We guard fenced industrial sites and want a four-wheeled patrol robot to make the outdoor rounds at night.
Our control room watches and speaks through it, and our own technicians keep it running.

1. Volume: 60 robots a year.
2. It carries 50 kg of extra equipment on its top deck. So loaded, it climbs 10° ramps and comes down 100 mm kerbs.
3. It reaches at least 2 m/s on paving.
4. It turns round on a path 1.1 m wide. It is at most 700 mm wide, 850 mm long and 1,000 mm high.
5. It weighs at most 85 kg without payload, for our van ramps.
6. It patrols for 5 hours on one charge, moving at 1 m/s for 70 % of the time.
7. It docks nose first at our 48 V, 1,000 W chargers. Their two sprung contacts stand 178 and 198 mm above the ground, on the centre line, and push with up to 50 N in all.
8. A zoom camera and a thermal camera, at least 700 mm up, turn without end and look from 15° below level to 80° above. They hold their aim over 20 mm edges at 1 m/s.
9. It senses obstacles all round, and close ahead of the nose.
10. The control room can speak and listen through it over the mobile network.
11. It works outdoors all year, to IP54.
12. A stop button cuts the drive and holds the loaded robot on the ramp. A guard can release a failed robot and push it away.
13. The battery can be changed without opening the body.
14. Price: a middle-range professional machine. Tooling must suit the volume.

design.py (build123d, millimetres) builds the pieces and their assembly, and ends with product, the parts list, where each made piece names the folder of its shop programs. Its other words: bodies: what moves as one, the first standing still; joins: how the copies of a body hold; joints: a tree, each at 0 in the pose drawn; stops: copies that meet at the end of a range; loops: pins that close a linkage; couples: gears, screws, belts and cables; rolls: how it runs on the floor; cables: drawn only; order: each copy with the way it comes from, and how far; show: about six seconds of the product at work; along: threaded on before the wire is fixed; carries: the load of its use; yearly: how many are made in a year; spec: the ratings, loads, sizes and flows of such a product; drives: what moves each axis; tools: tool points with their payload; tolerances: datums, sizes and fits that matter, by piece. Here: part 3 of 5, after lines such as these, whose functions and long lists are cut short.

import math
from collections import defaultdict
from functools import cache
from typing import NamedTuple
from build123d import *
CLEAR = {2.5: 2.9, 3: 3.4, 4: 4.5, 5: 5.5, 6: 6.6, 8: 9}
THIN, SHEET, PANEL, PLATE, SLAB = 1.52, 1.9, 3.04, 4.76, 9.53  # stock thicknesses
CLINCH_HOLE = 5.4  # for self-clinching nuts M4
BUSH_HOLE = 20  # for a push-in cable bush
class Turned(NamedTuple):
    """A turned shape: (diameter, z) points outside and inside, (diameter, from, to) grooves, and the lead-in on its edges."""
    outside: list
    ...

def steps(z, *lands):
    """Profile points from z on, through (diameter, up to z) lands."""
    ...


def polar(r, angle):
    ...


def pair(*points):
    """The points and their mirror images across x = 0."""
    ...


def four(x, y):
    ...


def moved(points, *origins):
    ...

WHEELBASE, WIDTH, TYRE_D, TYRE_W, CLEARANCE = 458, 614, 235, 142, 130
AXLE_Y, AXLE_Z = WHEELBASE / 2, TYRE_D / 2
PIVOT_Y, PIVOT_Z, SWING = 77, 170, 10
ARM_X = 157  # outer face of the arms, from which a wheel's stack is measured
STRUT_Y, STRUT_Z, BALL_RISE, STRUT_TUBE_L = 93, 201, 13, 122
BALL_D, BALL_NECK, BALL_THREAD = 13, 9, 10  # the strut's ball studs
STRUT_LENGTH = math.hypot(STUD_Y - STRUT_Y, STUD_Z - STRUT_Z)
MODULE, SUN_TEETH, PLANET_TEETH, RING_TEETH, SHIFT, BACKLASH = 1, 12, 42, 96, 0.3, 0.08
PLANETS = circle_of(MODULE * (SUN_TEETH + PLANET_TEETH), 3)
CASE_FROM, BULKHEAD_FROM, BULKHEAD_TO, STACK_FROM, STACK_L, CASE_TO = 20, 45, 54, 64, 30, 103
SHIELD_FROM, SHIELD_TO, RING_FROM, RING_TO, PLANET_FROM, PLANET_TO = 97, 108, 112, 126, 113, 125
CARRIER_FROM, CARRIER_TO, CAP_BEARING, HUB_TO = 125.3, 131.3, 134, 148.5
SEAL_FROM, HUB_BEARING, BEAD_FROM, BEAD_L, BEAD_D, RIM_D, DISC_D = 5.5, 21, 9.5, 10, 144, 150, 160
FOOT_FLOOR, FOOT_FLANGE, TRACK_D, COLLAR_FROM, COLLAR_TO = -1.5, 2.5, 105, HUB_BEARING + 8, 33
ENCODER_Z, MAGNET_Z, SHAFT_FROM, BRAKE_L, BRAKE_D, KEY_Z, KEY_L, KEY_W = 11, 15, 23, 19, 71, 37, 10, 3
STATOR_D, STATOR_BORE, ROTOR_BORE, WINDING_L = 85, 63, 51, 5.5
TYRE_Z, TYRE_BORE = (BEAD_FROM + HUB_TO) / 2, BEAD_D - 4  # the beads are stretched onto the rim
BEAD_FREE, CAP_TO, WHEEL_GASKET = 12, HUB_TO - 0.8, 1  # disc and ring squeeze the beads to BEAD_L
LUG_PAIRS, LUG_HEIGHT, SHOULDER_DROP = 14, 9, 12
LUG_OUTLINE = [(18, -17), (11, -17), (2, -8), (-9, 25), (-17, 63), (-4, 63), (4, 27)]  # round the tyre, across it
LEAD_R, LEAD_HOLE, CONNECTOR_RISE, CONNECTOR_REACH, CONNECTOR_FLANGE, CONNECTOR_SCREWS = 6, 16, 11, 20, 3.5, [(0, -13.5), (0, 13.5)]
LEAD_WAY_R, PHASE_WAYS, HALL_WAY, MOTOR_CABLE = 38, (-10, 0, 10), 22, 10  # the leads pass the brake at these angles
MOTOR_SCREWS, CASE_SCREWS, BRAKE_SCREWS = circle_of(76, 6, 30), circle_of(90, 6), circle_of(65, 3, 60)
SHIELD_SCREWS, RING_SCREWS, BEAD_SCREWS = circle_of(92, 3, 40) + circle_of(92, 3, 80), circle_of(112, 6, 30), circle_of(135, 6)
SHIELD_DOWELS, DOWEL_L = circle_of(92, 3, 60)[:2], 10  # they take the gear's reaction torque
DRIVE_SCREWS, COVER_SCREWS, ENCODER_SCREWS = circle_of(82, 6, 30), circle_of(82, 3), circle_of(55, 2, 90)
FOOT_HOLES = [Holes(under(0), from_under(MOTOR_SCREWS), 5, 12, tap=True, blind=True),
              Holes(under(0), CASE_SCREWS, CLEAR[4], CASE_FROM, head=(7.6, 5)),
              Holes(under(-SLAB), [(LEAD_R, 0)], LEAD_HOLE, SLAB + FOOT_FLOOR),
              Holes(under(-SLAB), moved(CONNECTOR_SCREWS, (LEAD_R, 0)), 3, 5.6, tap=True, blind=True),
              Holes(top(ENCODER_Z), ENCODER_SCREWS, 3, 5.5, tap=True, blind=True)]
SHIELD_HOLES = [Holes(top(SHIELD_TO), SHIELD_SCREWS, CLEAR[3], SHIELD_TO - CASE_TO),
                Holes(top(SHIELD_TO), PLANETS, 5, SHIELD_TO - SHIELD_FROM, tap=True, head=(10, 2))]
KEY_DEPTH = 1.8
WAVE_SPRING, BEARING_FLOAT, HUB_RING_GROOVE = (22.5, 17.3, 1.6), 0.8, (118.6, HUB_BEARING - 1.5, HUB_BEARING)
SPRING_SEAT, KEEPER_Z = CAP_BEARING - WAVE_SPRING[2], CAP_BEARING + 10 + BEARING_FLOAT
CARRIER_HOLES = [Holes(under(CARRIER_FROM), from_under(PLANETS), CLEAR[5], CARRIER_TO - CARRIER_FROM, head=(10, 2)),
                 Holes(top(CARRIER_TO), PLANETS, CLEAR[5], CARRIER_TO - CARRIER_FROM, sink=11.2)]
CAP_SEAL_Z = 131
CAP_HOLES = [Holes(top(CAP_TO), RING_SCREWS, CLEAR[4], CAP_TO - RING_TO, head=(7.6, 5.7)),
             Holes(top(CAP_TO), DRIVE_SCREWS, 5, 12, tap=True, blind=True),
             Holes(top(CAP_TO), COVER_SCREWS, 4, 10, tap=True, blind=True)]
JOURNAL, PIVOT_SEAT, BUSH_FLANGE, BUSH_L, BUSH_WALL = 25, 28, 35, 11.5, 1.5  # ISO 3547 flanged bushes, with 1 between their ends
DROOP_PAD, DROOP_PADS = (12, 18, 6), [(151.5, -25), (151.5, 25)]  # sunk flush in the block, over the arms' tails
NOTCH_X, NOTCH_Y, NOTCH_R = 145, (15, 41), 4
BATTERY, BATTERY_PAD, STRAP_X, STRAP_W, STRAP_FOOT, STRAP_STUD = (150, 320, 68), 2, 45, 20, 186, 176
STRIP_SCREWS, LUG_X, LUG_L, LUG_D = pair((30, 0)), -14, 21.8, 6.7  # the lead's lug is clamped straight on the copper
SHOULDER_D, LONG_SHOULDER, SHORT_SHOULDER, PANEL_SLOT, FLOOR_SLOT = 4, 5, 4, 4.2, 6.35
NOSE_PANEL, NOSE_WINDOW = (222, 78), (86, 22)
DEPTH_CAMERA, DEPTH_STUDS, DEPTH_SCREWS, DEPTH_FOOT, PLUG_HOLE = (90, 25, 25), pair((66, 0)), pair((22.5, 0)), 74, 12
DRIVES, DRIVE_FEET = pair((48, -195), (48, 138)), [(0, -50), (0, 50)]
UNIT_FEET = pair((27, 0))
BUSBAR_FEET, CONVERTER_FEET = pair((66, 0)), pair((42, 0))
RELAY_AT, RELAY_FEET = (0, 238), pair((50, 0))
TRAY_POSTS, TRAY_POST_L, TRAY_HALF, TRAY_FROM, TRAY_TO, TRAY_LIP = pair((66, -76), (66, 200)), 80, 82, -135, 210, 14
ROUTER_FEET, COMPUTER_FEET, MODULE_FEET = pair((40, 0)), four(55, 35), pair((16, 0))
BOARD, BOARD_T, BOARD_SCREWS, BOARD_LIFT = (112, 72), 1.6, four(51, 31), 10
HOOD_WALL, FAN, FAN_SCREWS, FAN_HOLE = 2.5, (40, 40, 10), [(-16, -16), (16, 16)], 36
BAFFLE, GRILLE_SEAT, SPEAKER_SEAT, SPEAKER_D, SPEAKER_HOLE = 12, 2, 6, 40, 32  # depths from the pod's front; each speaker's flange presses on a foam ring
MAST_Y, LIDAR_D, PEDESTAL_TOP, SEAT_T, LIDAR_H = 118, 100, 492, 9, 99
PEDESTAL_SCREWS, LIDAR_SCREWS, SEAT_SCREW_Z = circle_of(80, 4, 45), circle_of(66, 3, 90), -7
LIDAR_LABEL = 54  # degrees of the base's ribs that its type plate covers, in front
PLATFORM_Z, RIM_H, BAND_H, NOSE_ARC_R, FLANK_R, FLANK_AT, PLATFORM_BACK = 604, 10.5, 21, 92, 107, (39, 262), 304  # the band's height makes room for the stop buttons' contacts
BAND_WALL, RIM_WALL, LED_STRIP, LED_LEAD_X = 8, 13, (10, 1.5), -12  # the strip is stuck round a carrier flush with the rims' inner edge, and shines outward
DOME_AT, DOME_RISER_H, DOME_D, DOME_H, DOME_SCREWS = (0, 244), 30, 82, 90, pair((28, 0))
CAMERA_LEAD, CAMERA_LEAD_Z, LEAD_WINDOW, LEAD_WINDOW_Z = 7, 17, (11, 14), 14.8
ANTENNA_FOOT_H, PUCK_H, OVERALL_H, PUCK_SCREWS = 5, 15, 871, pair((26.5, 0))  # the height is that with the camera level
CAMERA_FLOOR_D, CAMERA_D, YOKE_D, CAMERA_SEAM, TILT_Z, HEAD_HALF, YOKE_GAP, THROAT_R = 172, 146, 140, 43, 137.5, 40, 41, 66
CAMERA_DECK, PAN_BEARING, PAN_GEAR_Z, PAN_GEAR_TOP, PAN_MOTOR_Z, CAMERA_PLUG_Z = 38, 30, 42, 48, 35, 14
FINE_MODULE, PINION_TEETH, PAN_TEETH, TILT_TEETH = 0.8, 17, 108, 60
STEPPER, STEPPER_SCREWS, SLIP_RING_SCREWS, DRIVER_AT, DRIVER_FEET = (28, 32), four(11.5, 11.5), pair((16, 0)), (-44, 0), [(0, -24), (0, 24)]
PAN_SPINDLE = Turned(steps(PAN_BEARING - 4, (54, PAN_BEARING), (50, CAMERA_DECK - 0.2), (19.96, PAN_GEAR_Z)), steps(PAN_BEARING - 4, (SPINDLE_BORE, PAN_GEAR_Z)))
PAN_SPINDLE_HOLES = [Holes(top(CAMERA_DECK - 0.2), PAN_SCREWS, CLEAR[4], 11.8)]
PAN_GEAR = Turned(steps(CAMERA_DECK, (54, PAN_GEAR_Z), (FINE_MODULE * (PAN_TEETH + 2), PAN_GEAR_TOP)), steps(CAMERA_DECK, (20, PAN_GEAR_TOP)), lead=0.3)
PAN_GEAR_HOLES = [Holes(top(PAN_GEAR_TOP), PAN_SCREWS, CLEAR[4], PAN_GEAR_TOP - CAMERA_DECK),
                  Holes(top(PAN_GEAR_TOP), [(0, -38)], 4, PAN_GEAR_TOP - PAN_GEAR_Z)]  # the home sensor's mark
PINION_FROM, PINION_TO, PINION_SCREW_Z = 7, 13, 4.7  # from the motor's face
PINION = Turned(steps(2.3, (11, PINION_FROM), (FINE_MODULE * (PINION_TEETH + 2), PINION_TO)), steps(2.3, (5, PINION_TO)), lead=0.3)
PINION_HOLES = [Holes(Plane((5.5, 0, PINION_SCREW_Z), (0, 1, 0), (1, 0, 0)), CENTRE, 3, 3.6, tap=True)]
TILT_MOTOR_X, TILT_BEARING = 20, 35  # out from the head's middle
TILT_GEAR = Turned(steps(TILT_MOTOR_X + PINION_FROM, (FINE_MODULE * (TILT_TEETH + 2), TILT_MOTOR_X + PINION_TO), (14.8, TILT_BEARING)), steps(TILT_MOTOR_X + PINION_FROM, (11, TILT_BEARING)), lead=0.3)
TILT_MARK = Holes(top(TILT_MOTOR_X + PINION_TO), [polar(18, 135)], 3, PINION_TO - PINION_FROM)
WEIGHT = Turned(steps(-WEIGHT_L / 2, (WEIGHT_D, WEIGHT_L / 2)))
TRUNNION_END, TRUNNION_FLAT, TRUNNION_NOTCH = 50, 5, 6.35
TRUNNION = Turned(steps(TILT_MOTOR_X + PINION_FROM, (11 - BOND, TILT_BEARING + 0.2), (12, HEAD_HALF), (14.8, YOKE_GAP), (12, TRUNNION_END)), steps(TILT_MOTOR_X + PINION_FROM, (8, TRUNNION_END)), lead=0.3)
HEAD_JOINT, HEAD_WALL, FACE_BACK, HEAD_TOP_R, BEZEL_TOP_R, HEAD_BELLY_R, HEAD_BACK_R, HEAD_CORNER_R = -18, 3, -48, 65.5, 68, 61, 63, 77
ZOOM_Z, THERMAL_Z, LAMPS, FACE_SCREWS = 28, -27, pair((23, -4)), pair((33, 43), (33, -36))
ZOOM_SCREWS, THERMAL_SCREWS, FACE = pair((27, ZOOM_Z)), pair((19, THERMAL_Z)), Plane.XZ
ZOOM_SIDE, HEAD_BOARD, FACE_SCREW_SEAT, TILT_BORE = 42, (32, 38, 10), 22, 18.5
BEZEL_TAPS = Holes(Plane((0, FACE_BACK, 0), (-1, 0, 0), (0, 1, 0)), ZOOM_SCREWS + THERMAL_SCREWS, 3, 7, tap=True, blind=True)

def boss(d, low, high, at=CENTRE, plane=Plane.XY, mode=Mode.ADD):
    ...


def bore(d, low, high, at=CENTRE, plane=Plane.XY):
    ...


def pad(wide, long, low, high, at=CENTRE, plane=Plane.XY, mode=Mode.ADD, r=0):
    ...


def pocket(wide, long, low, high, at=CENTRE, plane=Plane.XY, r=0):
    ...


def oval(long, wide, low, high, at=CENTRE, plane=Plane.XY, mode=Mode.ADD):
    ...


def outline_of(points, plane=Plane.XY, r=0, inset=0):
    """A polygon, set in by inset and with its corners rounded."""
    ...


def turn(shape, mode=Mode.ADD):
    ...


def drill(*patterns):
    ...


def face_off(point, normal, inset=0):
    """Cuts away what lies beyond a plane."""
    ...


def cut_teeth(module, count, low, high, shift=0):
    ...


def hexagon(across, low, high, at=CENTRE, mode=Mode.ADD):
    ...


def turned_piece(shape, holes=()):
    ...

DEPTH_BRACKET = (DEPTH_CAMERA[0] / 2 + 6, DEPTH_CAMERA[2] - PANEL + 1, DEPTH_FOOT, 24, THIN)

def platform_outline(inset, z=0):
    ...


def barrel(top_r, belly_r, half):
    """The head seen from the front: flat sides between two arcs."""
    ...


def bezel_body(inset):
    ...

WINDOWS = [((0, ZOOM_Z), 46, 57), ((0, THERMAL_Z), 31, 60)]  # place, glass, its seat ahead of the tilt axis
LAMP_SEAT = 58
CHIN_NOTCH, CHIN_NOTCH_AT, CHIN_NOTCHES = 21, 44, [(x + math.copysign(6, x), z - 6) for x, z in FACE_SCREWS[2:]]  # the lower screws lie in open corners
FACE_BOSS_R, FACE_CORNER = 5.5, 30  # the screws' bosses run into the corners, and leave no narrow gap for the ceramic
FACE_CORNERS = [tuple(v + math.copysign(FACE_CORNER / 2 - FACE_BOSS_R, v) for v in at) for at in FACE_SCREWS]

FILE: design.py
def bezel_room():
    """What the die's core fills."""
    with BuildPart() as room:
        add(bezel_body(HEAD_WALL))
        extrude(barrel(HEAD_TOP_R - HEAD_WALL, HEAD_BELLY_R, HEAD_HALF), amount=80, both=True, mode=Mode.INTERSECT)  # the brow is thicker inward, so that it seals on the shell's whole wall
        pocket(FACE_CORNER, FACE_CORNER, 0, 80, FACE_CORNERS, FACE, r=FACE_BOSS_R)
        pocket(CHIN_NOTCH + 5, CHIN_NOTCH + 5, CHIN_NOTCH_AT - 2.5, 80, CHIN_NOTCHES, FACE, r=7)
        bore(7, -FACE_BACK, 80, ZOOM_SCREWS + THERMAL_SCREWS, FACE)
        for at, glass, seat in WINDOWS + [(lamp, 14, LAMP_SEAT) for lamp in LAMPS]:
            with Locations(Location(FACE) * Pos(*at, seat - HEAD_WALL)):
                Cone(glass / 2 + 2.5, glass / 2 + 7, 22, align=(Align.CENTER, Align.CENTER, Align.MIN), mode=Mode.SUBTRACT)
            boss(glass - 5 if glass > 14 else 6, 40, seat, [at], FACE)
    return room.part


def bezel_front():
    """What the die's cavity holds."""
    with BuildPart() as front:
        add(bezel_body(0))
        for (x, z), glass, seat in WINDOWS + [(lamp, 14, LAMP_SEAT + 4) for lamp in LAMPS]:
            with Locations(Location(FACE) * Pos(x, z, seat + 3)):
                Cone(glass / 2 + 0.25, glass / 2 + 5, 16, align=(Align.CENTER, Align.CENTER, Align.MIN), mode=Mode.SUBTRACT)
        for at, glass, seat in WINDOWS:
            bore(glass + 0.5, seat, seat + 3, [at], FACE)
        bore(14.5, LAMP_SEAT, LAMP_SEAT + 7, LAMPS, FACE)
        pocket(CHIN_NOTCH, CHIN_NOTCH, CHIN_NOTCH_AT, 80, CHIN_NOTCHES, FACE, r=4.5)
        bore(4, 69.5, 75, [(0, -4)], FACE)  # daylight sensor's dimple
    return front.part


def make_head_bezel():
    with BuildPart() as bezel:
        add(bezel_front())
        add(bezel_room(), mode=Mode.SUBTRACT)
        bore(CLEAR[3], 0, 80, FACE_SCREWS, FACE)
        bore(7, FACE_SCREW_SEAT, 80, FACE_SCREWS, FACE)
        drill(BEZEL_TAPS)
    return bezel.part


def make_balance_weight():
    return turned_piece(WEIGHT)


def make_pan_spindle():
    return turned_piece(PAN_SPINDLE, PAN_SPINDLE_HOLES)


def make_pan_gear():
    with BuildPart() as gear:
        turn(PAN_GEAR)
        cut_teeth(FINE_MODULE, PAN_TEETH, PAN_GEAR_Z, PAN_GEAR_TOP)
        drill(*PAN_GEAR_HOLES)
    return gear.part


def make_tilt_gear():
    with BuildPart() as gear:
        turn(TILT_GEAR)
        cut_teeth(FINE_MODULE, TILT_TEETH, TILT_MOTOR_X + PINION_FROM, TILT_MOTOR_X + PINION_TO)
        drill(TILT_MARK)
    return gear.part


def make_camera_pinion():
    with BuildPart() as pinion:
        turn(PINION)
        cut_teeth(FINE_MODULE, PINION_TEETH, PINION_FROM, PINION_TO)
        drill(*PINION_HOLES)
    return pinion.part


def make_trunnion():
    with BuildPart() as trunnion:
        turn(TRUNNION)
        pocket(4, 14, YOKE_GAP, YOKE_GAP + TRUNNION_NOTCH, [(TRUNNION_FLAT + 2, 0)])
    return trunnion.part


# Standard parts

HEAD_D = {2.5: 4.5, 3: 5.5, 4: 7, 5: 8.5, 6: 10, 8: 13}
KEY = {2.5: 2, 3: 2.5, 4: 3, 5: 4, 6: 5, 8: 6}
SMALL_KEY = {3: 2, 4: 2.5, 5: 3, 6: 4}
ACROSS_FLATS = {3: 5.5, 4: 7, 5: 8, 6: 10, 8: 13, 10: 16, 12: 18, 16: 20, 22: 26}
LOCK_NUT_H = {3: (2.4, 4), 4: (3.2, 5), 5: (4.7, 6.2)}
BEARINGS = {"6003": (17, 35, 10), "6801": (12, 21, 5), "6901": (12, 24, 6), "6902": (15, 28, 7), "hub": (100, 116, 8), "pan": (50, 66, 8)}


def make_cap_screw(d, length):
    with BuildPart() as screw:
        turn(Turned(steps(-length, (d, 0), (HEAD_D[d], d)), lead=0))
        hexagon(KEY[d], d * 0.45, d, mode=Mode.SUBTRACT)
    return screw.part


def make_button_screw(d, length):
    with BuildPart() as screw:
        turn(Turned(steps(-length, (d, 0), (1.9 * d, 0.08 * d)) + [(1.71 * d, 0.22 * d), (0.78 * d, 0.55 * d)], lead=0))
        hexagon(SMALL_KEY[d], 0.2 * d, d, mode=Mode.SUBTRACT)
    return screw.part


def make_countersunk_screw(d, length):
    with BuildPart() as screw:
        turn(Turned(steps(-length, (d, -0.62 * d)) + [(2.24 * d, 0)], lead=0))
        hexagon(SMALL_KEY[d], -0.45 * d, 0, mode=Mode.SUBTRACT)
    return screw.part


def make_shoulder_screw(length):
    with BuildPart() as screw:
        turn(Turned(steps(-length - 4, (3, -length), (SHOULDER_D - 0.02, 0), (7, 0.5)) + [(6, 1.3), (3, 2)], lead=0))
        hexagon(SMALL_KEY[3], 0.6, 2, mode=Mode.SUBTRACT)
    return screw.part


def make_hex_screw(d, length):
    with BuildPart() as screw:
        hexagon(ACROSS_FLATS[d], 0, 0.7 * d)
        boss(d, -length, 0)
    return screw.part


def make_tapping_screw(length):
    with BuildPart() as screw:
        turn(Turned([(0.6, -length)] + steps(2.3 - length, (2.9, 0), (5.5, 1.4)) + [(3.6, 2.4)], lead=0))
        pocket(3, 0.7, 1, 2.4)
        pocket(0.7, 3, 1, 2.4)
    return screw.part


def make_set_screw():
    with BuildPart() as screw:
        boss(3, -3, 0)
        hexagon(1.5, -1.2, 0, mode=Mode.SUBTRACT)
    return screw.part


def make_nut(d, high):
    with BuildPart() as nut:
        hexagon(ACROSS_FLATS[d], 0, high)
        bore(d, 0, high)
    return nut.part


def make_lock_nut(d):
    with BuildPart() as nut:
        hexagon(ACROSS_FLATS[d], 0, LOCK_NUT_H[d][0])
        boss(0.93 * ACROSS_FLATS[d], 0, LOCK_NUT_H[d][1])
        bore(d, 0, LOCK_NUT_H[d][1])
    return nut.part


def make_sleeve(outside, inside, low, high):
    """Washers, inserts, studs, dowels, tubes and other plain round stock parts."""
    with BuildPart() as sleeve:
        boss(outside, low, high)
        if inside:
            bore(inside, low, high)
    return sleeve.part


def make_inner_ring(name):
    d, outside, wide = BEARINGS[name]
    return make_sleeve(d + 0.32 * (outside - d), d, 0, wide)


def make_outer_ring(name):
    d, outside, wide = BEARINGS[name]
    return turned_piece(Turned(steps(0, (outside, wide)), steps(0, (outside - 0.3 * (outside - d), 0.3), (d + 0.32 * (outside - d) + 0.6, wide - 0.3), (outside - 0.3 * (outside - d), wide)), lead=0))


def make_shaft_circlip():
    with BuildPart() as clip:  # DIN 471, 17 x 1
        boss(19.9, 0, 1, [(0, 0.45)])
        pad(10, 5, 0, 1, [(0, -9.2)], r=1.6)
        bore(16.2, 0, 1)
        pocket(3.3, 14, 0, 1, [(0, -7)])
        bore(1.5, 0, 1, pair((3.3, -9.8)))
    return clip.part


def make_bore_circlip():
    with BuildPart() as clip:  # DIN 472, 35 x 1.5
        boss(37, 0, 1.5)
        bore(31.4, 0, 1.5, [(0, -0.6)])
        pad(15, 4.4, 0, 1.5, [(0, -14.6)], r=2)
        pocket(6.8, 20, 0, 1.5, [(0, -10)])
        bore(2.2, 0, 1.5, pair((5.4, -14.8)))
    return clip.part


def make_hub_retaining_ring():
    with BuildPart() as ring:
        boss(HUB_RING_GROOVE[0], 0, 1.4)
        bore(112, 0, 1.4)
        pocket(14, 20, 0, 1.4, [(0, -HUB_RING_GROOVE[0] / 2)])
    return ring.part


def make_o_ring(inside, cord):
    with BuildPart() as ring:
        Torus((inside + cord) / 2, cord / 2)
    return ring.part


def make_shaft_seal():
    r = TRACK_D / 2
    dust_lip, main_lip = [(r + 1, 3), (r, 1), (r, 0.5), (r + 1.5, 0)], [(r + 3, 10.5), (r + 1, 10.5), (r, 8.6), (r, 8), (r + 1, 5)]
    with BuildPart() as seal:
        revolve(outline_of([(60, 0), (60, 12), (58, 12), (58, 2.5), (r + 3, 2.5)] + main_lip + dust_lip, Plane.XZ), Axis.Z)
    return seal.part


def make_pivot_bush():
    return turned_piece(Turned(steps(BUSH_WALL - BUSH_L, (PIVOT_SEAT, 0), (BUSH_FLANGE, BUSH_WALL)), steps(BUSH_WALL - BUSH_L, (JOURNAL, BUSH_WALL))))


def make_clinch_nut():
    return turned_piece(Turned(steps(-0.9, (CLINCH_HOLE, 0), (7.9, 2)), steps(-0.9, (4, 2)), lead=0))


def make_key():
    with BuildPart() as key:
        oval(KEY_L, KEY_W, 0, 3)
    return key.part


def make_cable_bush():
    return turned_piece(Turned(steps(0, (BUSH_HOLE, PLATE), (24, PLATE + 1.5)), steps(0, (15.5, PLATE + 1.5))))


def make_cable_seal(hole, oversize, ways, thick=PLATE):
    with BuildPart() as seal:
        turn(Turned(steps(-1.5, (hole + oversize + 1.4, 0), (hole + oversize, thick), (hole + 3, thick + 1.5)), lead=0))
        for d, points in ways:
            bore(d, -1.5, thick + 1.5, points)
    return seal.part


def make_lead_seal():
    with BuildPart() as seal:
        pad(LEAD_WINDOW[0] + 0.6, LEAD_WINDOW[1] + 0.6, -13.5, -9.5, [(0, LEAD_WINDOW_Z)], Plane.XZ, r=4)
        with Locations((0, 3.1 * CAMERA_LEAD, CAMERA_LEAD_Z - 3.1 * CAMERA_LEAD)):
            Torus(3.1 * CAMERA_LEAD, CAMERA_LEAD / 2, rotation=(0, 90, 0), mode=Mode.SUBTRACT)
    return seal.part


def make_charging_lug():
    with BuildPart() as terminal:
        boss(9.5, 0, 1)
        pad(10, 4.8, 0, 1, [(5, 0)])
        boss(LUG_D, 8.3, LUG_L, [(0, LUG_D / 2 + 0.2)], Plane.YZ)
        bore(4.3, 0, 1)
    return terminal.part


def make_gland():
    with BuildPart() as gland:
        turn(Turned(steps(-8, (16, 0), (15.2, 5.5), (21.2, 19)) + [(15.2, 25)], lead=0))
        hexagon(19, 0, 3.5)
        bore(MOTOR_CABLE + 0.2, -8, 25)
    return gland.part


def make_motor_connector():
    with BuildPart() as connector:  # the motor's leads end in its keyed insert, which is drawn out through the foot and clipped into the housing
        boss(LEAD_HOLE - 0.2, -SLAB - FOOT_FLOOR, 0)
        pad(22, 35, 0, CONNECTOR_FLANGE, r=6)
        turn(Turned(steps(0, (20, 20)), lead=2))
        boss(16, 0, CONNECTOR_REACH, [(0, CONNECTOR_RISE)], Plane.YZ)
        bore(CLEAR[3], 0, CONNECTOR_FLANGE, CONNECTOR_SCREWS)
    return connector.part


def make_droop_pad():
    with BuildPart() as buffer:
        pad(*DROOP_PAD[:2], 0, DROOP_PAD[2], r=NOTCH_R)
    return buffer.part


# Bought units of the running gear

def make_stator():
    with BuildPart() as stator:
        turn(Turned(steps(STACK_FROM, (STATOR_D, STACK_FROM + STACK_L)), steps(STACK_FROM, (STATOR_BORE, STACK_FROM + STACK_L)), lead=0))
        with Locations((0, 0, STACK_FROM + STACK_L / 2)), PolarLocations(STATOR_BORE / 2, 18):
            Box(2.4, 1.2, STACK_L, mode=Mode.SUBTRACT)
    return stator.part


def make_end_winding():
    return turned_piece(Turned(steps(0, (80, WINDING_L)), steps(0, (65.6, WINDING_L)), lead=1.2))


def make_hall_board():
    with BuildPart() as board:
        turn(Turned(steps(STACK_FROM - WINDING_L - 1.2, (77, STACK_FROM - WINDING_L)), steps(STACK_FROM - WINDING_L - 1.2, (64, STACK_FROM - WINDING_L)), lead=0))
        face_off((0, 0, 0), (-1, 0, 0))
    return board.part


def make_magnet_rotor():
    with BuildPart() as rotor:
        boss(STATOR_BORE - 1.2, STACK_FROM - 1, STACK_FROM + STACK_L + 1)
        bore(ROTOR_BORE, STACK_FROM - 1, STACK_FROM + STACK_L + 1)
        with Locations((0, 0, STACK_FROM + STACK_L / 2)), PolarLocations(STATOR_BORE / 2, 20):
            Box(6, 0.5, STACK_L + 2, mode=Mode.SUBTRACT)
    return rotor.part


def make_brake_body():
    low = BULKHEAD_FROM - BRAKE_L
    with BuildPart() as brake:
        turn(Turned(steps(low, (BRAKE_D, BULKHEAD_FROM)), steps(low, (19, BULKHEAD_FROM - 6), (50, BULKHEAD_FROM - 3), (19, BULKHEAD_FROM))))
        bore(CLEAR[4], low, BULKHEAD_FROM, BRAKE_SCREWS)
    return brake.part


def make_brake_disc():
    with BuildPart() as disc:
        turn(Turned(steps(BULKHEAD_FROM - 14, (18, BULKHEAD_FROM - 5.9), (48, BULKHEAD_FROM - 3.1), (18, BULKHEAD_FROM - 2)), steps(BULKHEAD_FROM - 14, (10, BULKHEAD_FROM - 2)), lead=0))
        pocket(KEY_W, 6.4, 0, BULKHEAD_FROM, [(0, 3.2)])
    return disc.part


def tyre_section(crown):
    """Half of the carcass's section, or with a higher crown that over the lugs."""
    foot, knee, shoulder = (DISC_D / 2 + 0.4, HUB_TO - TYRE_Z), (87, TYRE_W / 2), (crown - SHOULDER_DROP, TYRE_W / 2 - 6)
    with BuildSketch(Plane.XZ) as section:
        with BuildLine():
            Polyline(foot, (TYRE_BORE / 2, foot[1]), (TYRE_BORE / 2, -foot[1]), (foot[0], -foot[1]))
            for way in (-1, 1):
                ThreePointArc(*[(r, way * z) for r, z in (foot, knee, shoulder)])
            ThreePointArc(shoulder, (crown, 0), (shoulder[0], -shoulder[1]))
        make_face()
    return section.sketch


def tyre_room():
    crown, bead = TYRE_D / 2 - LUG_HEIGHT - 5, HUB_TO - TYRE_Z - BEAD_FREE
    return [(RIM_D / 2, -bead), (88, -bead - 3), (crown - 10, -bead), (crown - 1, -20), (crown - 1, 20), (crown - 10, bead), (88, bead + 3), (RIM_D / 2, bead)]


def make_tyre():
    with BuildPart(mode=Mode.PRIVATE) as lug:
        extrude(outline_of(LUG_OUTLINE, Plane.YZ.offset(TYRE_D / 2)), amount=25, dir=(-1, 0, 0))
        revolve(tyre_section(TYRE_D / 2), Axis.Z, mode=Mode.INTERSECT)
    with BuildPart() as tyre:
        revolve(tyre_section(TYRE_D / 2 - LUG_HEIGHT), Axis.Z)
        add([(lug.part.mirror(Plane.XY) if k % 2 else lug.part).rotate(Axis.Z, k * 180 / LUG_PAIRS, transform=True) for k in range(2 * LUG_PAIRS)])
        room = tyre_room()
        revolve(outline_of([(60, room[0][1])] + room + [(60, room[-1][1])], Plane.XZ), Axis.Z, mode=Mode.SUBTRACT)
    return tyre.part


def make_tyre_foam():
    with BuildPart() as foam:
        revolve(outline_of(tyre_room(), Plane.XZ), Axis.Z)
    return foam.part


def ball_socket(x, way):
    with Locations((x, 0, 0)):
        Sphere(10)
    boss(13, x + way * 7, x + way * 22, plane=Plane.YZ)
    pocket(22, 22, 7, 11, [(x, 0)])
    with Locations((x, 0, 0)):
        Sphere(BALL_D / 2 + 0.05, mode=Mode.SUBTRACT)
    bore(BALL_NECK + 2.5, 0, 8, [(x, 0)])


def make_strut_tube():
    with BuildPart() as tube:
        ball_socket(0, 1)
        revolve(outline_of([(20, 0), (20, 7), (23, 9.5), (97, 9.5), (98, 8.7), (99, 9.5), (STRUT_TUBE_L - 2, 9.5), (STRUT_TUBE_L, 7.5), (STRUT_TUBE_L, 0)]), Axis.X)
        bore(8.1, 26, STRUT_TUBE_L, plane=Plane.YZ)
    return tube.part


def make_strut_rod():
    with BuildPart() as rod:
        ball_socket(STRUT_LENGTH, -1)
        boss(8, 78, STRUT_LENGTH - 20, plane=Plane.YZ)
    return rod.part


def make_ball_stud(thread):
    with BuildPart() as stud:
        Sphere(BALL_D / 2)
        boss(BALL_NECK, 0, BALL_RISE)
        boss(BALL_THREAD, BALL_RISE, BALL_RISE + thread)
        hexagon(ACROSS_FLATS[BALL_THREAD], BALL_RISE - 4, BALL_RISE)
        fillet([e for e in stud.edges().filter_by(GeomType.CIRCLE) if abs(e.radius - BALL_NECK / 2) < 0.01 and e.arc_center.Z > BALL_D / 2], 1.5)
    return stud.part


# Bought electrics

def footed(foot, case, feet, sockets, ribs=0):
    """A cased unit on a flange with two holes, and its sockets on top."""
    with BuildPart() as unit:
        pad(*foot, 0, 3, r=3)
        pad(*case[:2], 0, case[2], r=2)
        if ribs:
            pocket(3, case[1], case[2] - 5, case[2], pair(*[(case[0] / 2 - 4 - 5 * k, 0) for k in range(ribs)]))
        pad(9, 9, case[2] - 5, case[2] + 6, sockets)
        bore(CLEAR[4], 0, 3, feet)
    return unit.part


def boxed(case, feet, d, sockets, ribs=0):
    """A cased unit with tapped holes below, and its sockets on top."""
    with BuildPart() as unit:
        pad(*case[:2], 0, case[2], r=4)
        if ribs:
            pocket(3, case[1], case[2] - 8, case[2], pair(*[(case[0] / 2 - 6 - 6 * k, 0) for k in range(ribs)]))
        pad(10, 9, case[2] - 8, case[2] + 4, sockets)
        bore(d, 0, 8, feet)
    return unit.part


DRIVE_CASE, CONTACTOR_CASE, FUSE_CASE, BUSBAR_CASE, CONVERTER_CASE = (62, 88, 28), (42, 40, 38), (42, 24, 20), (120, 22, 16), (72, 60, 26)
COMPUTER_CASE, ROUTER_CASE, MODULE_CASE = (140, 96, 48), (100, 80, 32), (50, 46, 22)
RELAY_CASE, RELAY_SOCKETS = (88, 70, 23), {"board": (-30, -22), "contactor": (0, -22), "stop": (30, -22), "reset": (15, -22)}
DRIVE_SOCKETS = {"supply": (0, -32), "motor": (0, 32), "bus in": (0, -10), "bus out": (0, 10)}
CONTACTOR_SOCKETS, FUSE_SOCKETS, CONVERTER_SOCKETS = [(0, 12), (0, -12), (-14, 0)], pair((13, 0)), [(0, 20), (0, -20), (0, 0)]
BUSBAR_SOCKETS = [(12 * k - 54, 0) for k in range(10)]
COMPUTER_SOCKETS = [(x, y) for y in (-38, 38) for x in (-30, -15, 0, 15, 30)]
ROUTER_SOCKETS, MODULE_SOCKETS = [(16 * k - 40, 28) for k in range(6)], [(-14, 0), (0, 0), (14, 0)]
BOARD_PLUGS = {"outlet": (-36, 28), "bus": (-16, 28), "safety": (6, 28), "buttons": (28, 28), "light": (-36, -28), "fans": (-18, -28), "supply": (0, -28), "link": (18, -28)}


def make_servo_drive():
    return footed((66, 110), DRIVE_CASE, DRIVE_FEET, list(DRIVE_SOCKETS.values()), 4)


def make_contactor():
    return footed((64, 26), CONTACTOR_CASE, UNIT_FEET, CONTACTOR_SOCKETS)


def make_safety_relay():
    return footed((112, 30), RELAY_CASE, RELAY_FEET, list(RELAY_SOCKETS.values()))


def make_fuse_holder():
    return footed((64, 26), FUSE_CASE, UNIT_FEET, FUSE_SOCKETS)


def make_busbar():
    return footed((144, 24), BUSBAR_CASE, BUSBAR_FEET, BUSBAR_SOCKETS)


def make_converter():
    return footed((96, 64), CONVERTER_CASE, CONVERTER_FEET, CONVERTER_SOCKETS, 4)


def make_computer():
    return boxed(COMPUTER_CASE, COMPUTER_FEET, 4, COMPUTER_SOCKETS, 5)


def make_router():
    return boxed(ROUTER_CASE, ROUTER_FEET, 4, ROUTER_SOCKETS)


def make_module():
    return boxed(MODULE_CASE, MODULE_FEET, 3, MODULE_SOCKETS)


def make_battery():
    with BuildPart() as battery:
        pad(*BATTERY[:2], 0, BATTERY[2], r=6)
        pad(24, 12, 22, 40, [(0, -BATTERY[1] / 2)])
    return battery.part


def make_fan():
    with BuildPart() as fan:
        pad(*FAN[:2], -FAN[2], 0, r=3)
        bore(37.4, -FAN[2], 0)
        boss(21, -FAN[2], -1)
        with Locations((0, 0, -5)), PolarLocations(14.5, 7):
            Box(9.5, 9, 0.8, rotation=(35, 0, 0))
        bore(3.5, -FAN[2], 0, four(16, 16))
    return fan.part


def make_speaker():
    return turned_piece(Turned([(20, -14), (20, -8), (SPEAKER_HOLE - 1, -2), (SPEAKER_HOLE - 1, 0), (SPEAKER_D, 0), (SPEAKER_D, SPEAKER_SEAT - GRILLE_SEAT)], [(0, -14), (0, 0), (12, -1), (35, 4)], lead=0))


def make_depth_camera():
    with BuildPart() as camera:
        oval(*DEPTH_CAMERA[:2], -DEPTH_BRACKET[1], 0)
        oval(NOSE_WINDOW[0] - 0.8, NOSE_WINDOW[1] - 0.8, 0, PANEL - 0.5)
        oval(NOSE_WINDOW[0] - 5, NOSE_WINDOW[1] - 5, 1, PANEL, mode=Mode.SUBTRACT)
        bore(3, -DEPTH_BRACKET[1], 6 - DEPTH_BRACKET[1], DEPTH_SCREWS)
    return camera.part


def make_depth_glass():
    with BuildPart() as glass:
        oval(NOSE_WINDOW[0] - 5, NOSE_WINDOW[1] - 5, 1, 2.3)
        bore(8, 1.8, 2.3, [(-20, 0), (-8, 0), (18, 0), (30, 0)])
    return glass.part


PANEL_DEPTH, SWITCH_DEPTH = 34, 50


def make_main_switch():
    with BuildPart() as switch:
        turn(Turned(steps(-PANEL_DEPTH, (20, -14), (22, 0), (30, 8)), lead=1))
        pad(7, 26, 8, 18, r=3)
    return switch.part


def make_main_switch_contacts():
    return turned_piece(Turned(steps(-SWITCH_DEPTH, (38, -14)), steps(-SWITCH_DEPTH, (0, -PANEL_DEPTH), (20, -14)), lead=0))


def make_data_socket():
    with BuildPart() as socket:
        turn(Turned(steps(-PANEL_DEPTH, (20, -14), (22, 0), (28, 3), (24, 8))))
        pocket(13, 9, -2, 8)
    return socket.part


def make_push_button():
    return turned_piece(Turned(steps(-PANEL_DEPTH, (14, -14), (16, 0), (19, 2.5), (13, 3.5))))


def make_outlet():
    with BuildPart() as outlet:
        turn(Turned(steps(-PANEL_DEPTH, (14, -14), (16, 0), (21, 3), (16, 10))))
        bore(11, 2, 10)
    return outlet.part


def make_lidar_base():
    with BuildPart() as lidar:
        turn(Turned(steps(0, (LIDAR_D, 21)), grooves=[(LIDAR_D - 3, z, z + 1.6) for z in (3, 6.6, 10.2, 13.8, 17.4)], lead=0))
        revolve(Rot(0, 0, -90 - LIDAR_LABEL / 2) * outline_of([(46, 1.5), (LIDAR_D / 2 + 0.3, 1.5), (LIDAR_D / 2 + 0.3, 20), (46, 20)], Plane.XZ), Axis.Z, LIDAR_LABEL)
        bore(4, 0, 8, LIDAR_SCREWS)
    return lidar.part


def make_lidar_window():
    return turned_piece(Turned([(LIDAR_D - 1, 21), (LIDAR_D - 2.5, LIDAR_H - 11)]))


def make_lidar_cap():
    return turned_piece(Turned(steps(LIDAR_H - 11, (LIDAR_D - 2, LIDAR_H)), lead=1.5))


def dome(d, high, r, stud):
    with BuildPart() as cover:
        boss(d, 0, high)
        fillet(cover.edges().group_by(Axis.Z)[-1], r)
        boss(stud, -14, 0)
    return cover.part


def make_dome_antenna():
    with BuildPart() as antenna:
        add(dome(DOME_D, DOME_H, 20, 22))
        turn(Turned(steps(0, (DOME_D + 10, 7), (DOME_D + 4, 14)), lead=1.5))
    return antenna.part


def make_microphone():
    return dome(68, 31, 18, 16)


def make_satellite_antenna():
    high = PUCK_H
    with BuildPart() as puck:
        pad(62, 52, 0, high, r=14)
        chamfer(puck.edges().group_by(Axis.Z)[-1], 5)
        pad(66, 56, 0, 2.5, r=16)
        for side in (-1, 1):
            for y in (-11, 11):  # ribs on the ends
                extrude(outline_of([(side * 26, 0), (side * 32.8, 0), (side * 32, high - 5), (side * 26.5, high - 0.5)], Plane.XZ.offset(y)), amount=1, both=True)
            end = Plane((side * 31, 0, 6), z_dir=(side, 0, 0))
            boss(5, -1, 1.5, plane=end)  # the case's screws
            bore(2, 0.3, 1.5, plane=end)
        bore(3, 0, 7, PUCK_SCREWS)
    return puck.part


def make_led_strip():
    with BuildPart() as strip:
        extrude(platform_outline(RIM_WALL - LED_STRIP[1], (BAND_H - LED_STRIP[0]) / 2), amount=LED_STRIP[0])
        extrude(platform_outline(RIM_WALL), amount=BAND_H, mode=Mode.SUBTRACT)
        pocket(10, 40, 0, BAND_H, [(0, PLATFORM_BACK)])
    return strip.part


def make_stepper(long=STEPPER[1], shaft=27):
    with BuildPart() as motor:
        pad(STEPPER[0], STEPPER[0], -long, 0)
        chamfer(motor.edges().filter_by(Axis.Z), 2.5)
        boss(22, 0, 2)
        bore(5.1, -shaft - 1, 2)
        bore(2.5, -2.5, 0, STEPPER_SCREWS)
    return motor.part


def make_stepper_shaft(inside=27):
    with BuildPart() as shaft:
        boss(5, -inside, PINION_TO)
        pocket(2, 6, 2.5, PINION_TO, [(3, 0)])
    return shaft.part


def make_slip_ring():
    with BuildPart() as ring:
        turn(Turned(steps(0, (40, 2.5), (22, 22)), steps(0, (0, 4), (8.2, 22)), lead=0))
        bore(CLEAR[3], 0, 2.5, SLIP_RING_SCREWS)
    return ring.part


def make_stepper_driver():
    with BuildPart() as driver:
        pad(26, 56, 0, 3, r=2)
        pad(24, 38, 0, 12, r=1)
        bore(CLEAR[3], 0, 3, DRIVER_FEET)
    return driver.part


def make_home_sensor():
    with BuildPart() as sensor:
        pad(8, 10, 0, 3)
    return sensor.part


def make_camera_socket():
    return turned_piece(Turned(steps(-16, (16, 0), (22, 4), (18, 12), (21, 30), (14, 44))))


def camera_core(side, long, lens, reach, screws):
    with BuildPart() as core:
        pad(side, side, -long, 0, r=4)
        pad(2 * screws[1][0] + 8, 9, -2, 0, r=2)
        boss(lens, 0, reach)
        bore(lens - 7, reach - 2, reach)
        bore(CLEAR[3], -2, 0, [(x, 0) for x, _ in screws])
    return core.part


def make_zoom_camera():
    return camera_core(ZOOM_SIDE, 82, 38, 7, ZOOM_SCREWS)


def make_head_board():
    with BuildPart() as board:
        pad(*HEAD_BOARD[:2], -HEAD_BOARD[2], 0, r=1)
    return board.part


def make_thermal_camera():
    return camera_core(26, 30, 23, 9, THERMAL_SCREWS)


def make_tray_standoff():
    with BuildPart() as standoff:
        hexagon(ACROSS_FLATS[4], 0, TRAY_POST_L)
        boss(4, -4.5, 0)
        bore(4, TRAY_POST_L - 8, TRAY_POST_L)
    return standoff.part


# Catalogue units

NEEDLE_BEARING_BORE = 10  # shaft diameter, inside the needles
NEEDLE_BEARING_OD = 14  # outside diameter, once pressed in
NEEDLE_BEARING_L = 12  # width
NEEDLE_BEARING_NEEDLE = 1.5  # needle diameter
NEEDLE_BEARING_N = 18  # needles
NEEDLE_BEARING_WALL = 0.5  # cup wall


def make_needle_bearing_cup():
    with BuildPart() as cup:
        Cylinder(NEEDLE_BEARING_OD / 2, NEEDLE_BEARING_L)
        fillet(cup.edges().filter_by(GeomType.CIRCLE), 0.8 * NEEDLE_BEARING_WALL)  # drawn and rolled over
        Cylinder(NEEDLE_BEARING_OD / 2 - NEEDLE_BEARING_WALL, NEEDLE_BEARING_L - 2 * NEEDLE_BEARING_WALL, mode=Mode.SUBTRACT)
        Cylinder(NEEDLE_BEARING_BORE / 2 + 0.2 * NEEDLE_BEARING_NEEDLE, NEEDLE_BEARING_L, mode=Mode.SUBTRACT)  # the lips keep the cage in
    return Pos(0, 0, NEEDLE_BEARING_L / 2) * cup.part


def make_needle_bearing_needles():
    middle, room = (NEEDLE_BEARING_BORE + NEEDLE_BEARING_NEEDLE) / 2, NEEDLE_BEARING_L - 2 * NEEDLE_BEARING_WALL
    with BuildPart() as needles:
        Cylinder(middle + 0.25 * NEEDLE_BEARING_NEEDLE, room - 0.2)  # the cage
        Cylinder(middle - 0.2 * NEEDLE_BEARING_NEEDLE, room, mode=Mode.SUBTRACT)
        with PolarLocations(middle, NEEDLE_BEARING_N):
            Cylinder(NEEDLE_BEARING_NEEDLE / 2 - 0.01, room - 0.4 * NEEDLE_BEARING_NEEDLE - 0.6)
    return Pos(0, 0, NEEDLE_BEARING_L / 2) * needles.part


HEXAGON_STANDOFF_M = 3  # thread, major diameter
HEXAGON_STANDOFF_L = 10  # length
HEXAGON_STANDOFF_AF = 5.5  # width across flats
HEXAGON_STANDOFF_DEPTH = 5.0  # thread depth from each end; half of L where it runs right through


def make_hexagon_standoff_standoff():
    up = (Align.CENTER, Align.CENTER, Align.MIN)
    with BuildPart() as standoff:
        Cylinder(0.59 * HEXAGON_STANDOFF_AF, HEXAGON_STANDOFF_L, align=up)
        chamfer(standoff.edges().filter_by(GeomType.CIRCLE), 0.08 * HEXAGON_STANDOFF_AF)  # turned ends, which cut the hexagon's corners
        with BuildSketch():
            RegularPolygon(HEXAGON_STANDOFF_AF / 2, 6, major_radius=False, rotation=30)
        extrude(amount=HEXAGON_STANDOFF_L, mode=Mode.INTERSECT)
        with Locations((0, 0, 0), (0, 0, HEXAGON_STANDOFF_L - HEXAGON_STANDOFF_DEPTH)):
            Cylinder(HEXAGON_STANDOFF_M / 2, HEXAGON_STANDOFF_DEPTH, align=up, mode=Mode.SUBTRACT)  # threads, at their major diameter
    return standoff.part


EMERGENCY_STOP_D = 22  # threaded body in the hole
EMERGENCY_STOP_COLLAR = 29.5  # collar diameter

EMERGENCY_STOP_COLLAR_H = 11  # collar height
EMERGENCY_STOP_HEAD = 30  # mushroom head diameter
EMERGENCY_STOP_HEAD_H = 19  # head height
EMERGENCY_STOP_RISE = 39  # head's top above the panel, without a key
EMERGENCY_STOP_TRAVEL = 5  # travel to the latch
EMERGENCY_STOP_KEY_D = 0  # lock barrel in the head, 0 for twist release
EMERGENCY_STOP_PANEL = 2  # panel thickness that it is drawn for
EMERGENCY_STOP_MAX_PANEL = 5  # thickest panel
EMERGENCY_STOP_NUT = 29  # fixing ring diameter
EMERGENCY_STOP_NUT_H = 6  # fixing ring height
EMERGENCY_STOP_DEEP = 47  # depth behind the panel's front, without solder tabs
EMERGENCY_STOP_BLOCK_W = 10  # width of one contact block
EMERGENCY_STOP_BLOCK_L = 38  # length of the contact blocks
EMERGENCY_STOP_BLOCKS = 2  # contact blocks side by side
EMERGENCY_STOP_SCREW = 5.5  # head of a terminal screw, turned from behind (0: solder tabs)
EMERGENCY_STOP_TERM_W = 0  # solder tab's width (0: screw terminals)
EMERGENCY_STOP_TERM_T = 0  # solder tab's thickness
EMERGENCY_STOP_TERM_L = 0  # solder tab's length


def make_emergency_stop_body():
    with BuildPart() as body:
        Cylinder(EMERGENCY_STOP_COLLAR / 2, EMERGENCY_STOP_COLLAR_H, align=(Align.CENTER, Align.CENTER, Align.MIN))
        fillet(body.edges().group_by(Axis.Z)[-1], 1.2)
        Cylinder(EMERGENCY_STOP_D / 2, EMERGENCY_STOP_MAX_PANEL + EMERGENCY_STOP_NUT_H + 2, rotation=(180, 0, 0), align=(Align.CENTER, Align.CENTER, Align.MIN))
        with Locations((0, 0, EMERGENCY_STOP_COLLAR_H)):
            Cylinder(0.41 * EMERGENCY_STOP_D + 0.15, 2 * EMERGENCY_STOP_TRAVEL + 2, mode=Mode.SUBTRACT)  # the head's stem slides here
    return body.part


def make_emergency_stop_head():
    with BuildPart() as head:
        with Locations((0, 0, EMERGENCY_STOP_RISE - EMERGENCY_STOP_HEAD_H / 2)):
            Cylinder(EMERGENCY_STOP_HEAD / 2, EMERGENCY_STOP_HEAD_H)
        fillet(head.edges().group_by(Axis.Z)[-1], 0.5 * EMERGENCY_STOP_HEAD_H)
        fillet(head.edges().group_by(Axis.Z)[0], 1.5)
        with Locations((0, 0, EMERGENCY_STOP_COLLAR_H - 0.8)):
            Cylinder(0.41 * EMERGENCY_STOP_D, EMERGENCY_STOP_RISE - EMERGENCY_STOP_COLLAR_H - 2, align=(Align.CENTER, Align.CENTER, Align.MIN))
        if EMERGENCY_STOP_KEY_D:
            with Locations((0, 0, EMERGENCY_STOP_RISE - 1)):
                Cylinder(EMERGENCY_STOP_KEY_D / 2, 5, align=(Align.CENTER, Align.CENTER, Align.MIN))
            with Locations((0, 0, EMERGENCY_STOP_RISE + 4)):
                Box(2, 0.55 * EMERGENCY_STOP_KEY_D, 6, mode=Mode.SUBTRACT)  # keyway
        else:
            with BuildSketch(Plane.XY.offset(EMERGENCY_STOP_RISE)):  # arrows that show the way to turn
                for a in (0, 120, 240):
                    SlotArc(CenterArc((0, 0), 0.19 * EMERGENCY_STOP_HEAD, a, 60), 0.035 * EMERGENCY_STOP_HEAD)
                    with Locations(Location((0.19 * EMERGENCY_STOP_HEAD * math.cos(math.radians(a)), 0.19 * EMERGENCY_STOP_HEAD * math.sin(math.radians(a)), 0), (0, 0, a + 30))):
                        RegularPolygon(0.07 * EMERGENCY_STOP_HEAD, 3)
            extrude(amount=-0.7, mode=Mode.SUBTRACT)
    return head.part


def make_emergency_stop_nut():
    with BuildPart() as nut:
        with Locations((0, 0, -EMERGENCY_STOP_PANEL - EMERGENCY_STOP_NUT_H / 2)):
            Cylinder(EMERGENCY_STOP_NUT / 2, EMERGENCY_STOP_NUT_H)
            with PolarLocations(EMERGENCY_STOP_NUT / 2, 12):
                Cylinder(0.05 * EMERGENCY_STOP_NUT, EMERGENCY_STOP_NUT_H, mode=Mode.SUBTRACT)
            Cylinder(EMERGENCY_STOP_D / 2, EMERGENCY_STOP_NUT_H, mode=Mode.SUBTRACT)
    return nut.part


def make_emergency_stop_contacts():
    top = -EMERGENCY_STOP_MAX_PANEL - EMERGENCY_STOP_NUT_H - 2
    with BuildPart() as contacts:
        with Locations((0, 0, top - 3)):
            Box(EMERGENCY_STOP_COLLAR, EMERGENCY_STOP_COLLAR, 6)  # coupling on the body's end
        fillet(contacts.edges().filter_by(Axis.Z), 2)
        with Locations((0, 0, (top - 6 - EMERGENCY_STOP_DEEP) / 2)):
            with GridLocations(EMERGENCY_STOP_BLOCK_W, 0, EMERGENCY_STOP_BLOCKS, 1):
                Box(EMERGENCY_STOP_BLOCK_W - 0.3, EMERGENCY_STOP_BLOCK_L, EMERGENCY_STOP_DEEP + top - 6)
        if EMERGENCY_STOP_SCREW:
            with GridLocations(EMERGENCY_STOP_BLOCK_W, EMERGENCY_STOP_BLOCK_L, EMERGENCY_STOP_BLOCKS, 2):
                with Locations((0, 0, 8 - EMERGENCY_STOP_DEEP)):
                    Box(4.5, 12, 4.5, mode=Mode.SUBTRACT)  # the wire goes in at the block's end
            with GridLocations(EMERGENCY_STOP_BLOCK_W, EMERGENCY_STOP_BLOCK_L - 10, EMERGENCY_STOP_BLOCKS, 2):
                with Locations((0, 0, -EMERGENCY_STOP_DEEP)):
                    Cylinder(EMERGENCY_STOP_SCREW / 2 + 0.5, 6, mode=Mode.SUBTRACT)
                with Locations((0, 0, 2.2 - EMERGENCY_STOP_DEEP)):
                    Cylinder(EMERGENCY_STOP_SCREW / 2, 2.4)  # terminal screw, sunk
                with Locations((0, 0, 1 - EMERGENCY_STOP_DEEP)):
                    Box(EMERGENCY_STOP_SCREW, 1, 1.6, mode=Mode.SUBTRACT)
        else:
            with Locations((0, 0, -EMERGENCY_STOP_DEEP - EMERGENCY_STOP_TERM_L / 2)):
                with GridLocations(EMERGENCY_STOP_BLOCK_W, EMERGENCY_STOP_BLOCK_L - 1.6 * EMERGENCY_STOP_TERM_W, EMERGENCY_STOP_BLOCKS, 2):
                    Box(EMERGENCY_STOP_TERM_W, EMERGENCY_STOP_TERM_T, EMERGENCY_STOP_TERM_L)
    return contacts.part


# Where each copy sits, what it moves with, and the order in which it goes in

PLACES, BODIES = defaultdict(list), defaultdict(list, chassis=[])
JOINS, JOINTS, COUPLES, LOOPS, STOPS, DRIVEN, TYRES, CABLES = [], [], [], [], [], [], [], []
UP, DOWN, AHEAD, BEHIND = Vector(0, 0, 1), Vector(0, 0, -1), Vector(0, -1, 0), Vector(0, 1, 0)
FLIP = Rot(180, 0, 0)
RED, BLUE, GREY, ORANGE = "red silicone", "blue plastic", "grey plastic", "orange plastic"
CORNERS = {"front right": (-1, -1), "front left": (1, -1), "rear right": (-1, 1), "rear left": (1, 1)}
WHEEL_TURN = {"front right": (12, 15), "front left": (4, 4), "rear right": (6, 16), "rear left": (0, 0)}


def put(piece, at=Location(), body="chassis", join=None, to=None):
    PLACES[piece].append(at)
    copy = f"{piece}-{len(PLACES[piece])}"
    BODIES[body].append(copy)
    if join:
        JOINS.append([copy, to, join])
    return copy


def seal(base, *copies):
    """Bedded in sealant, and held by their screws."""
    JOINS.extend([copy, base, "glue"] for copy in copies)


def way_of(at, local=UP):
    return Plane(at).from_local_coords(local) - at.position


def point_of(at, x=0, y=0, z=0):
    return (at * Pos(x, y, z)).position


def step(copies, way=None, travel=40):
    copies = [copies] if isinstance(copies, str) else list(copies)
    return {"put": copies, "from": list(way), "travel": travel} if way is not None else {"put": copies}


def along(copies, *moves):
    return {"put": [copies] if isinstance(copies, str) else list(copies), "path": [list(move) for move in moves]}


def group(name, parts, way, travel):
    return [{"group": name, "steps": parts}, step("@" + name, way, travel)]


def fasten(piece, places, body="chassis", travel=50, way=UP, **join):
    """Screws, nuts, inserts and the like, each going in along its own axis."""
    return step([put(piece, at, body, **join) for at in places], way_of(places[0], way), travel)


def spots(frame, points, z=0, turned=Location()):
    return [frame * Pos(x, y, z) * turned for x, y in points]


def seats(frame, holes, lift=0):
    return [frame * seat for seat in holes.seats(lift)]


def bearing(name, at, inner, outer):
    """Both rings; inner and outer are (body, join, seat), or the body alone for a ring that is clamped between shoulders."""
    return [put(f"Bearing {name} {ring} ring", at, *held) for ring, held in (("inner", inner), ("outer", outer))]


def bushes(frame, points, plate):
    """Cable bushes, pushed into a plate from the side that the frame faces."""
    return fasten("Cable bush", spots(frame, points, -PLATE), travel=15, join="press", to=plate)  # the barbs on their shanks are drawn plain


def gasket_on(piece, face, base):
    """Stuck to a face, and drawn as cut: the cover squeezes it by a third."""
    return step(put(piece, Location(face), join="glue", to=base), face.z_dir, 15)


def hoods(piece, places, plate):
    order = []
    for at in places:
        hood = put(piece, at)
        seal(plate, hood)
        order += group(hood, [step(hood), step(put("Filter", at, join="press", to=hood), way_of(at, DOWN), 20)], way_of(at), 30)
    return order


def hinge(name, on, at, axis, **more):
    JOINTS.append({"name": name, "type": "hinge", "on": on, "moves": name, "at": list(at), "axis": list(axis), **more})


def cable(d, *runs, finish="black rubber"):
    """Runs of (body, corner points); the cable takes the corners at three diameters' radius."""
    points = [(body, Vector(p)) for body, corners in runs for p in corners]
    ways = [(b - a).normalized() for (_, a), (_, b) in zip(points, points[1:])]
    through = [[points[0][0], list(points[0][1]), list(ways[0])]]
    for (body, corner), into, out in zip(points[1:], ways, ways[1:]):
        back = 3.1 * d * math.tan(math.radians(into.get_angle(out) / 2))
        through += [[body, list(corner - into * back), list(into)], [body, list(corner + out * back), list(out)]]
    CABLES.append({"d": d, "finish": finish, "through": through + [[points[-1][0], list(points[-1][1]), list(ways[-1])]]})


def leads(d, aside, route):
    """Two cores side by side, out and back."""
    body, corners = route
    for way, finish in ((1, "red silicone"), (-1, "black rubber")):
        cable(d, (body, [Vector(p) + Vector(aside) * way for p in corners]), finish=finish)


def motor_frame(corner):
    side, end = CORNERS[corner]
    return Location(Plane((side * ARM_X, end * AXLE_Y, AXLE_Z), (0, -end * (AXLE_Y - PIVOT_Y), PIVOT_Z - AXLE_Z), (side, 0, 0)))


def wheel_unit(corner):
    arm, wheel, rotor = f"{corner} arm", f"{corner} wheel", f"{corner} rotor"
    frame = motor_frame(corner)
    out, turned = way_of(frame), frame * Rot(0, 0, WHEEL_TURN[corner][0] * 360 / RING_TEETH)
    z = lambda height: frame * Pos(0, 0, height)
    case, foot, shield, carrier = (put(piece, frame, arm) for piece in ("Motor case", "Motor foot", "Motor shield", "Planet carrier"))
    seal(case, foot)
    stator = [put("Stator", frame, arm, "glue", case), *[put("End winding", z(low), arm) for low in (STACK_FROM - WINDING_L, STACK_FROM + STACK_L)], put("Hall board", frame, arm)]
    shaft = put("Rotor shaft", frame, rotor)
    sun, magnets, holder = (put(piece, frame, rotor, join, shaft) for piece, join in (("Sun pinion", "press"), ("Magnet rotor", "glue"), ("Magnet holder", "glue")))
    hub, cap, ring = (put(piece, turned, wheel) for piece in ("Hub", "Hub cap", "Ring gear"))
    tread = Location(Plane(point_of(frame, z=TYRE_Z), AHEAD, (1, 0, 0))) * Rot(0, 0, WHEEL_TURN[corner][1])
    tyre = [put("Tyre", tread, wheel), put("Tyre foam", tread, wheel)]
    order = [step(case),
             step(bearing("6901", z(BULKHEAD_TO - 6), (rotor, "press", shaft), (arm, "glue", case)), out, 70),
             step(stator, out, 60),
             *group(f"{corner} rotor", [step(shaft), step(sun, out, 30), step(magnets, out, 70), step(holder, -out, 15),
                                        step(put("Encoder magnet", z(MAGNET_Z), rotor, "glue", holder), -out, 10)], out, 100),
             *group(f"{corner} shield", [step(shield), step(bearing("6902", z(SHIELD_FROM), (rotor, "press", shaft), (arm, "glue", shield)), -out, 15)], out, 40),
             fasten("Cap screw M3x10", seats(frame, SHIELD_HOLES[0]), arm),
             fasten("Dowel 3x10", spots(frame, SHIELD_DOWELS, SHIELD_TO - DOWEL_L), arm, 15, join="press", to=case),
             along(put("Key", frame * Location(Plane((0, 5 - KEY_DEPTH, KEY_Z), (0, 0, 1), (0, 1, 0))), rotor, "press", shaft), way_of(frame, BEHIND) * 5, out * -40),
             step([put("Brake", frame, arm), put("Brake disc", frame, rotor)], -out, 45),
             fasten("Cap screw M4x25", spots(frame, BRAKE_SCREWS, BULKHEAD_FROM - BRAKE_L, FLIP), arm)]
    pins = [put("Planet pin", at, arm) for at in spots(frame, PLANETS)]
    order.append(step(pins, out, 30))
    for k, at in enumerate(spots(frame, PLANETS)):
        name = f"{corner} planet {k + 1}"
        planet = put("Planet", at * Rot(0, 0, 180 / PLANET_TEETH), name)
        needles = [put("Needle bearing cup", at * Pos(0, 0, PLANET_FROM), name, "press", planet), put("Needle bearing needles", at * Pos(0, 0, PLANET_FROM), name)]
        order += group(name, [step(planet), step(needles, out, 20)], out, 30)
        hinge(name, arm, point_of(at, z=PLANET_FROM + 6), (1, 0, 0))
        COUPLES.append({"follows": name, "drive": wheel, "ratio": RING_TEETH / PLANET_TEETH, "between": [planet, ring]})
    COUPLES.append({"follows": rotor, "drive": name, "ratio": -PLANET_TEETH / SUN_TEETH, "between": [sun, planet]})
    order += [step(carrier, out, 20), fasten("Countersunk screw M5x35", seats(frame, CARRIER_HOLES[1]), arm),
              *group(f"{corner} hub", [step(hub), step(bearing("hub", z(HUB_BEARING), (arm,), (wheel, "glue", hub)), -out, 40),
                                       step(put("Hub retaining ring", z(HUB_RING_GROOVE[1] + 0.05), wheel), -out, 30),
                                       step(put("Shaft seal", z(SEAL_FROM), wheel, "press", hub), -out, 30)], -out, 160),
              *group(f"{corner} foot", [step(foot), step(put("Seal sleeve", frame, arm, "press", foot), out, 25), step(put("Encoder board", z(ENCODER_Z), arm), out, 25),
                                        fasten("Button screw M3x6", spots(frame, ENCODER_SCREWS, ENCODER_Z + BOARD_T), arm)], -out, 30),
              fasten("Cap screw M4x25", seats(frame, FOOT_HOLES[1]), arm),
              fasten("Motor connector", [frame * Pos(LEAD_R, 0, -SLAB) * FLIP], arm, 20),
              fasten("Cap screw M3x8", spots(frame, moved(CONNECTOR_SCREWS, (LEAD_R, 0)), -SLAB - CONNECTOR_FLANGE, FLIP), arm),
              step(ring, out, 50), step(put("Wave spring", z(SPRING_SEAT), arm), out, 25),
              *group(f"{corner} cap", [step(cap), step(put("O-ring", z(CAP_SEAL_Z), wheel), -out, 15),
                                       step(bearing("6003", z(CAP_BEARING), (arm,), (wheel, "press", cap)), out, 25),
                                       step(put("Bore circlip", z(CAP_BEARING + 10.05), wheel), out, 15)], out, 35),
              fasten("Cap screw M4x40", seats(turned, CAP_HOLES[0]), wheel, 60),
              step(put("Shaft circlip", z(KEEPER_Z + 0.05), arm), out, 15),
              step(tyre, out, 160),
              step(put("Bead ring", turned * Pos(0, 0, BEAD_FROM - THIN), wheel), -out, 45),
              fasten("Button screw M4x10", spots(turned, BEAD_SCREWS, BEAD_FROM - THIN, FLIP), wheel),
              step(put("Wheel gasket", turned * Pos(0, 0, HUB_TO - WHEEL_GASKET), wheel), out, 15),
              step(put("Wheel disc", turned * Pos(0, 0, HUB_TO), wheel), out, 15),
              fasten("Hex screw M5x12", spots(turned, DRIVE_SCREWS, HUB_TO + THIN), wheel),
              fasten("Button screw M4x10", spots(turned, BEAD_SCREWS + COVER_SCREWS, HUB_TO + THIN), wheel)]
    hinge(wheel, arm, point_of(frame, z=TYRE_Z), (1, 0, 0))
    hinge(rotor, arm, point_of(frame, z=TYRE_Z), (1, 0, 0))
    DRIVEN.append({"joint": wheel, "by": [stator[0], magnets], "rated": 23, "peak": 60, "speed": 1220, "brake": True})
    TYRES.append([wheel, tyre[0]])
    inside = lambda *points: (arm, [point_of(frame, *p) for p in points])
    for d, angle, start, knee, finish in [(3.2, a, (LEAD_R + 4.5, a / 3), 8, RED) for a in PHASE_WAYS] + [(2, HALL_WAY, (LEAD_R + 2.5, 6), 6, GREY)]:
        way = polar(LEAD_WAY_R, angle)
        cable(d, inside((*start, FOOT_FLOOR), (start[0] + 1.5, start[1], knee), (*way, 23.5), (*way, STACK_FROM - WINDING_L - 1.2)), finish=finish)
    leads(1.2, way_of(frame, Vector(0.8, 0, 0)), inside((LEAD_R + 1, -6, FOOT_FLOOR), (LEAD_R + 1, -6, 3), (15, -13, 11), (15, -13, BULKHEAD_FROM - BRAKE_L)))
    cable(1.5, inside((LEAD_R - 4, -4, FOOT_FLOOR), (LEAD_R - 4, -4, 2), (2, -14, 6), (2, -14, ENCODER_Z)), finish=GREY)
    return group(f"{corner} wheel", order, out, 60) + [fasten("Button screw M5x20", spots(frame, MOTOR_SCREWS, -SLAB, FLIP), arm)]
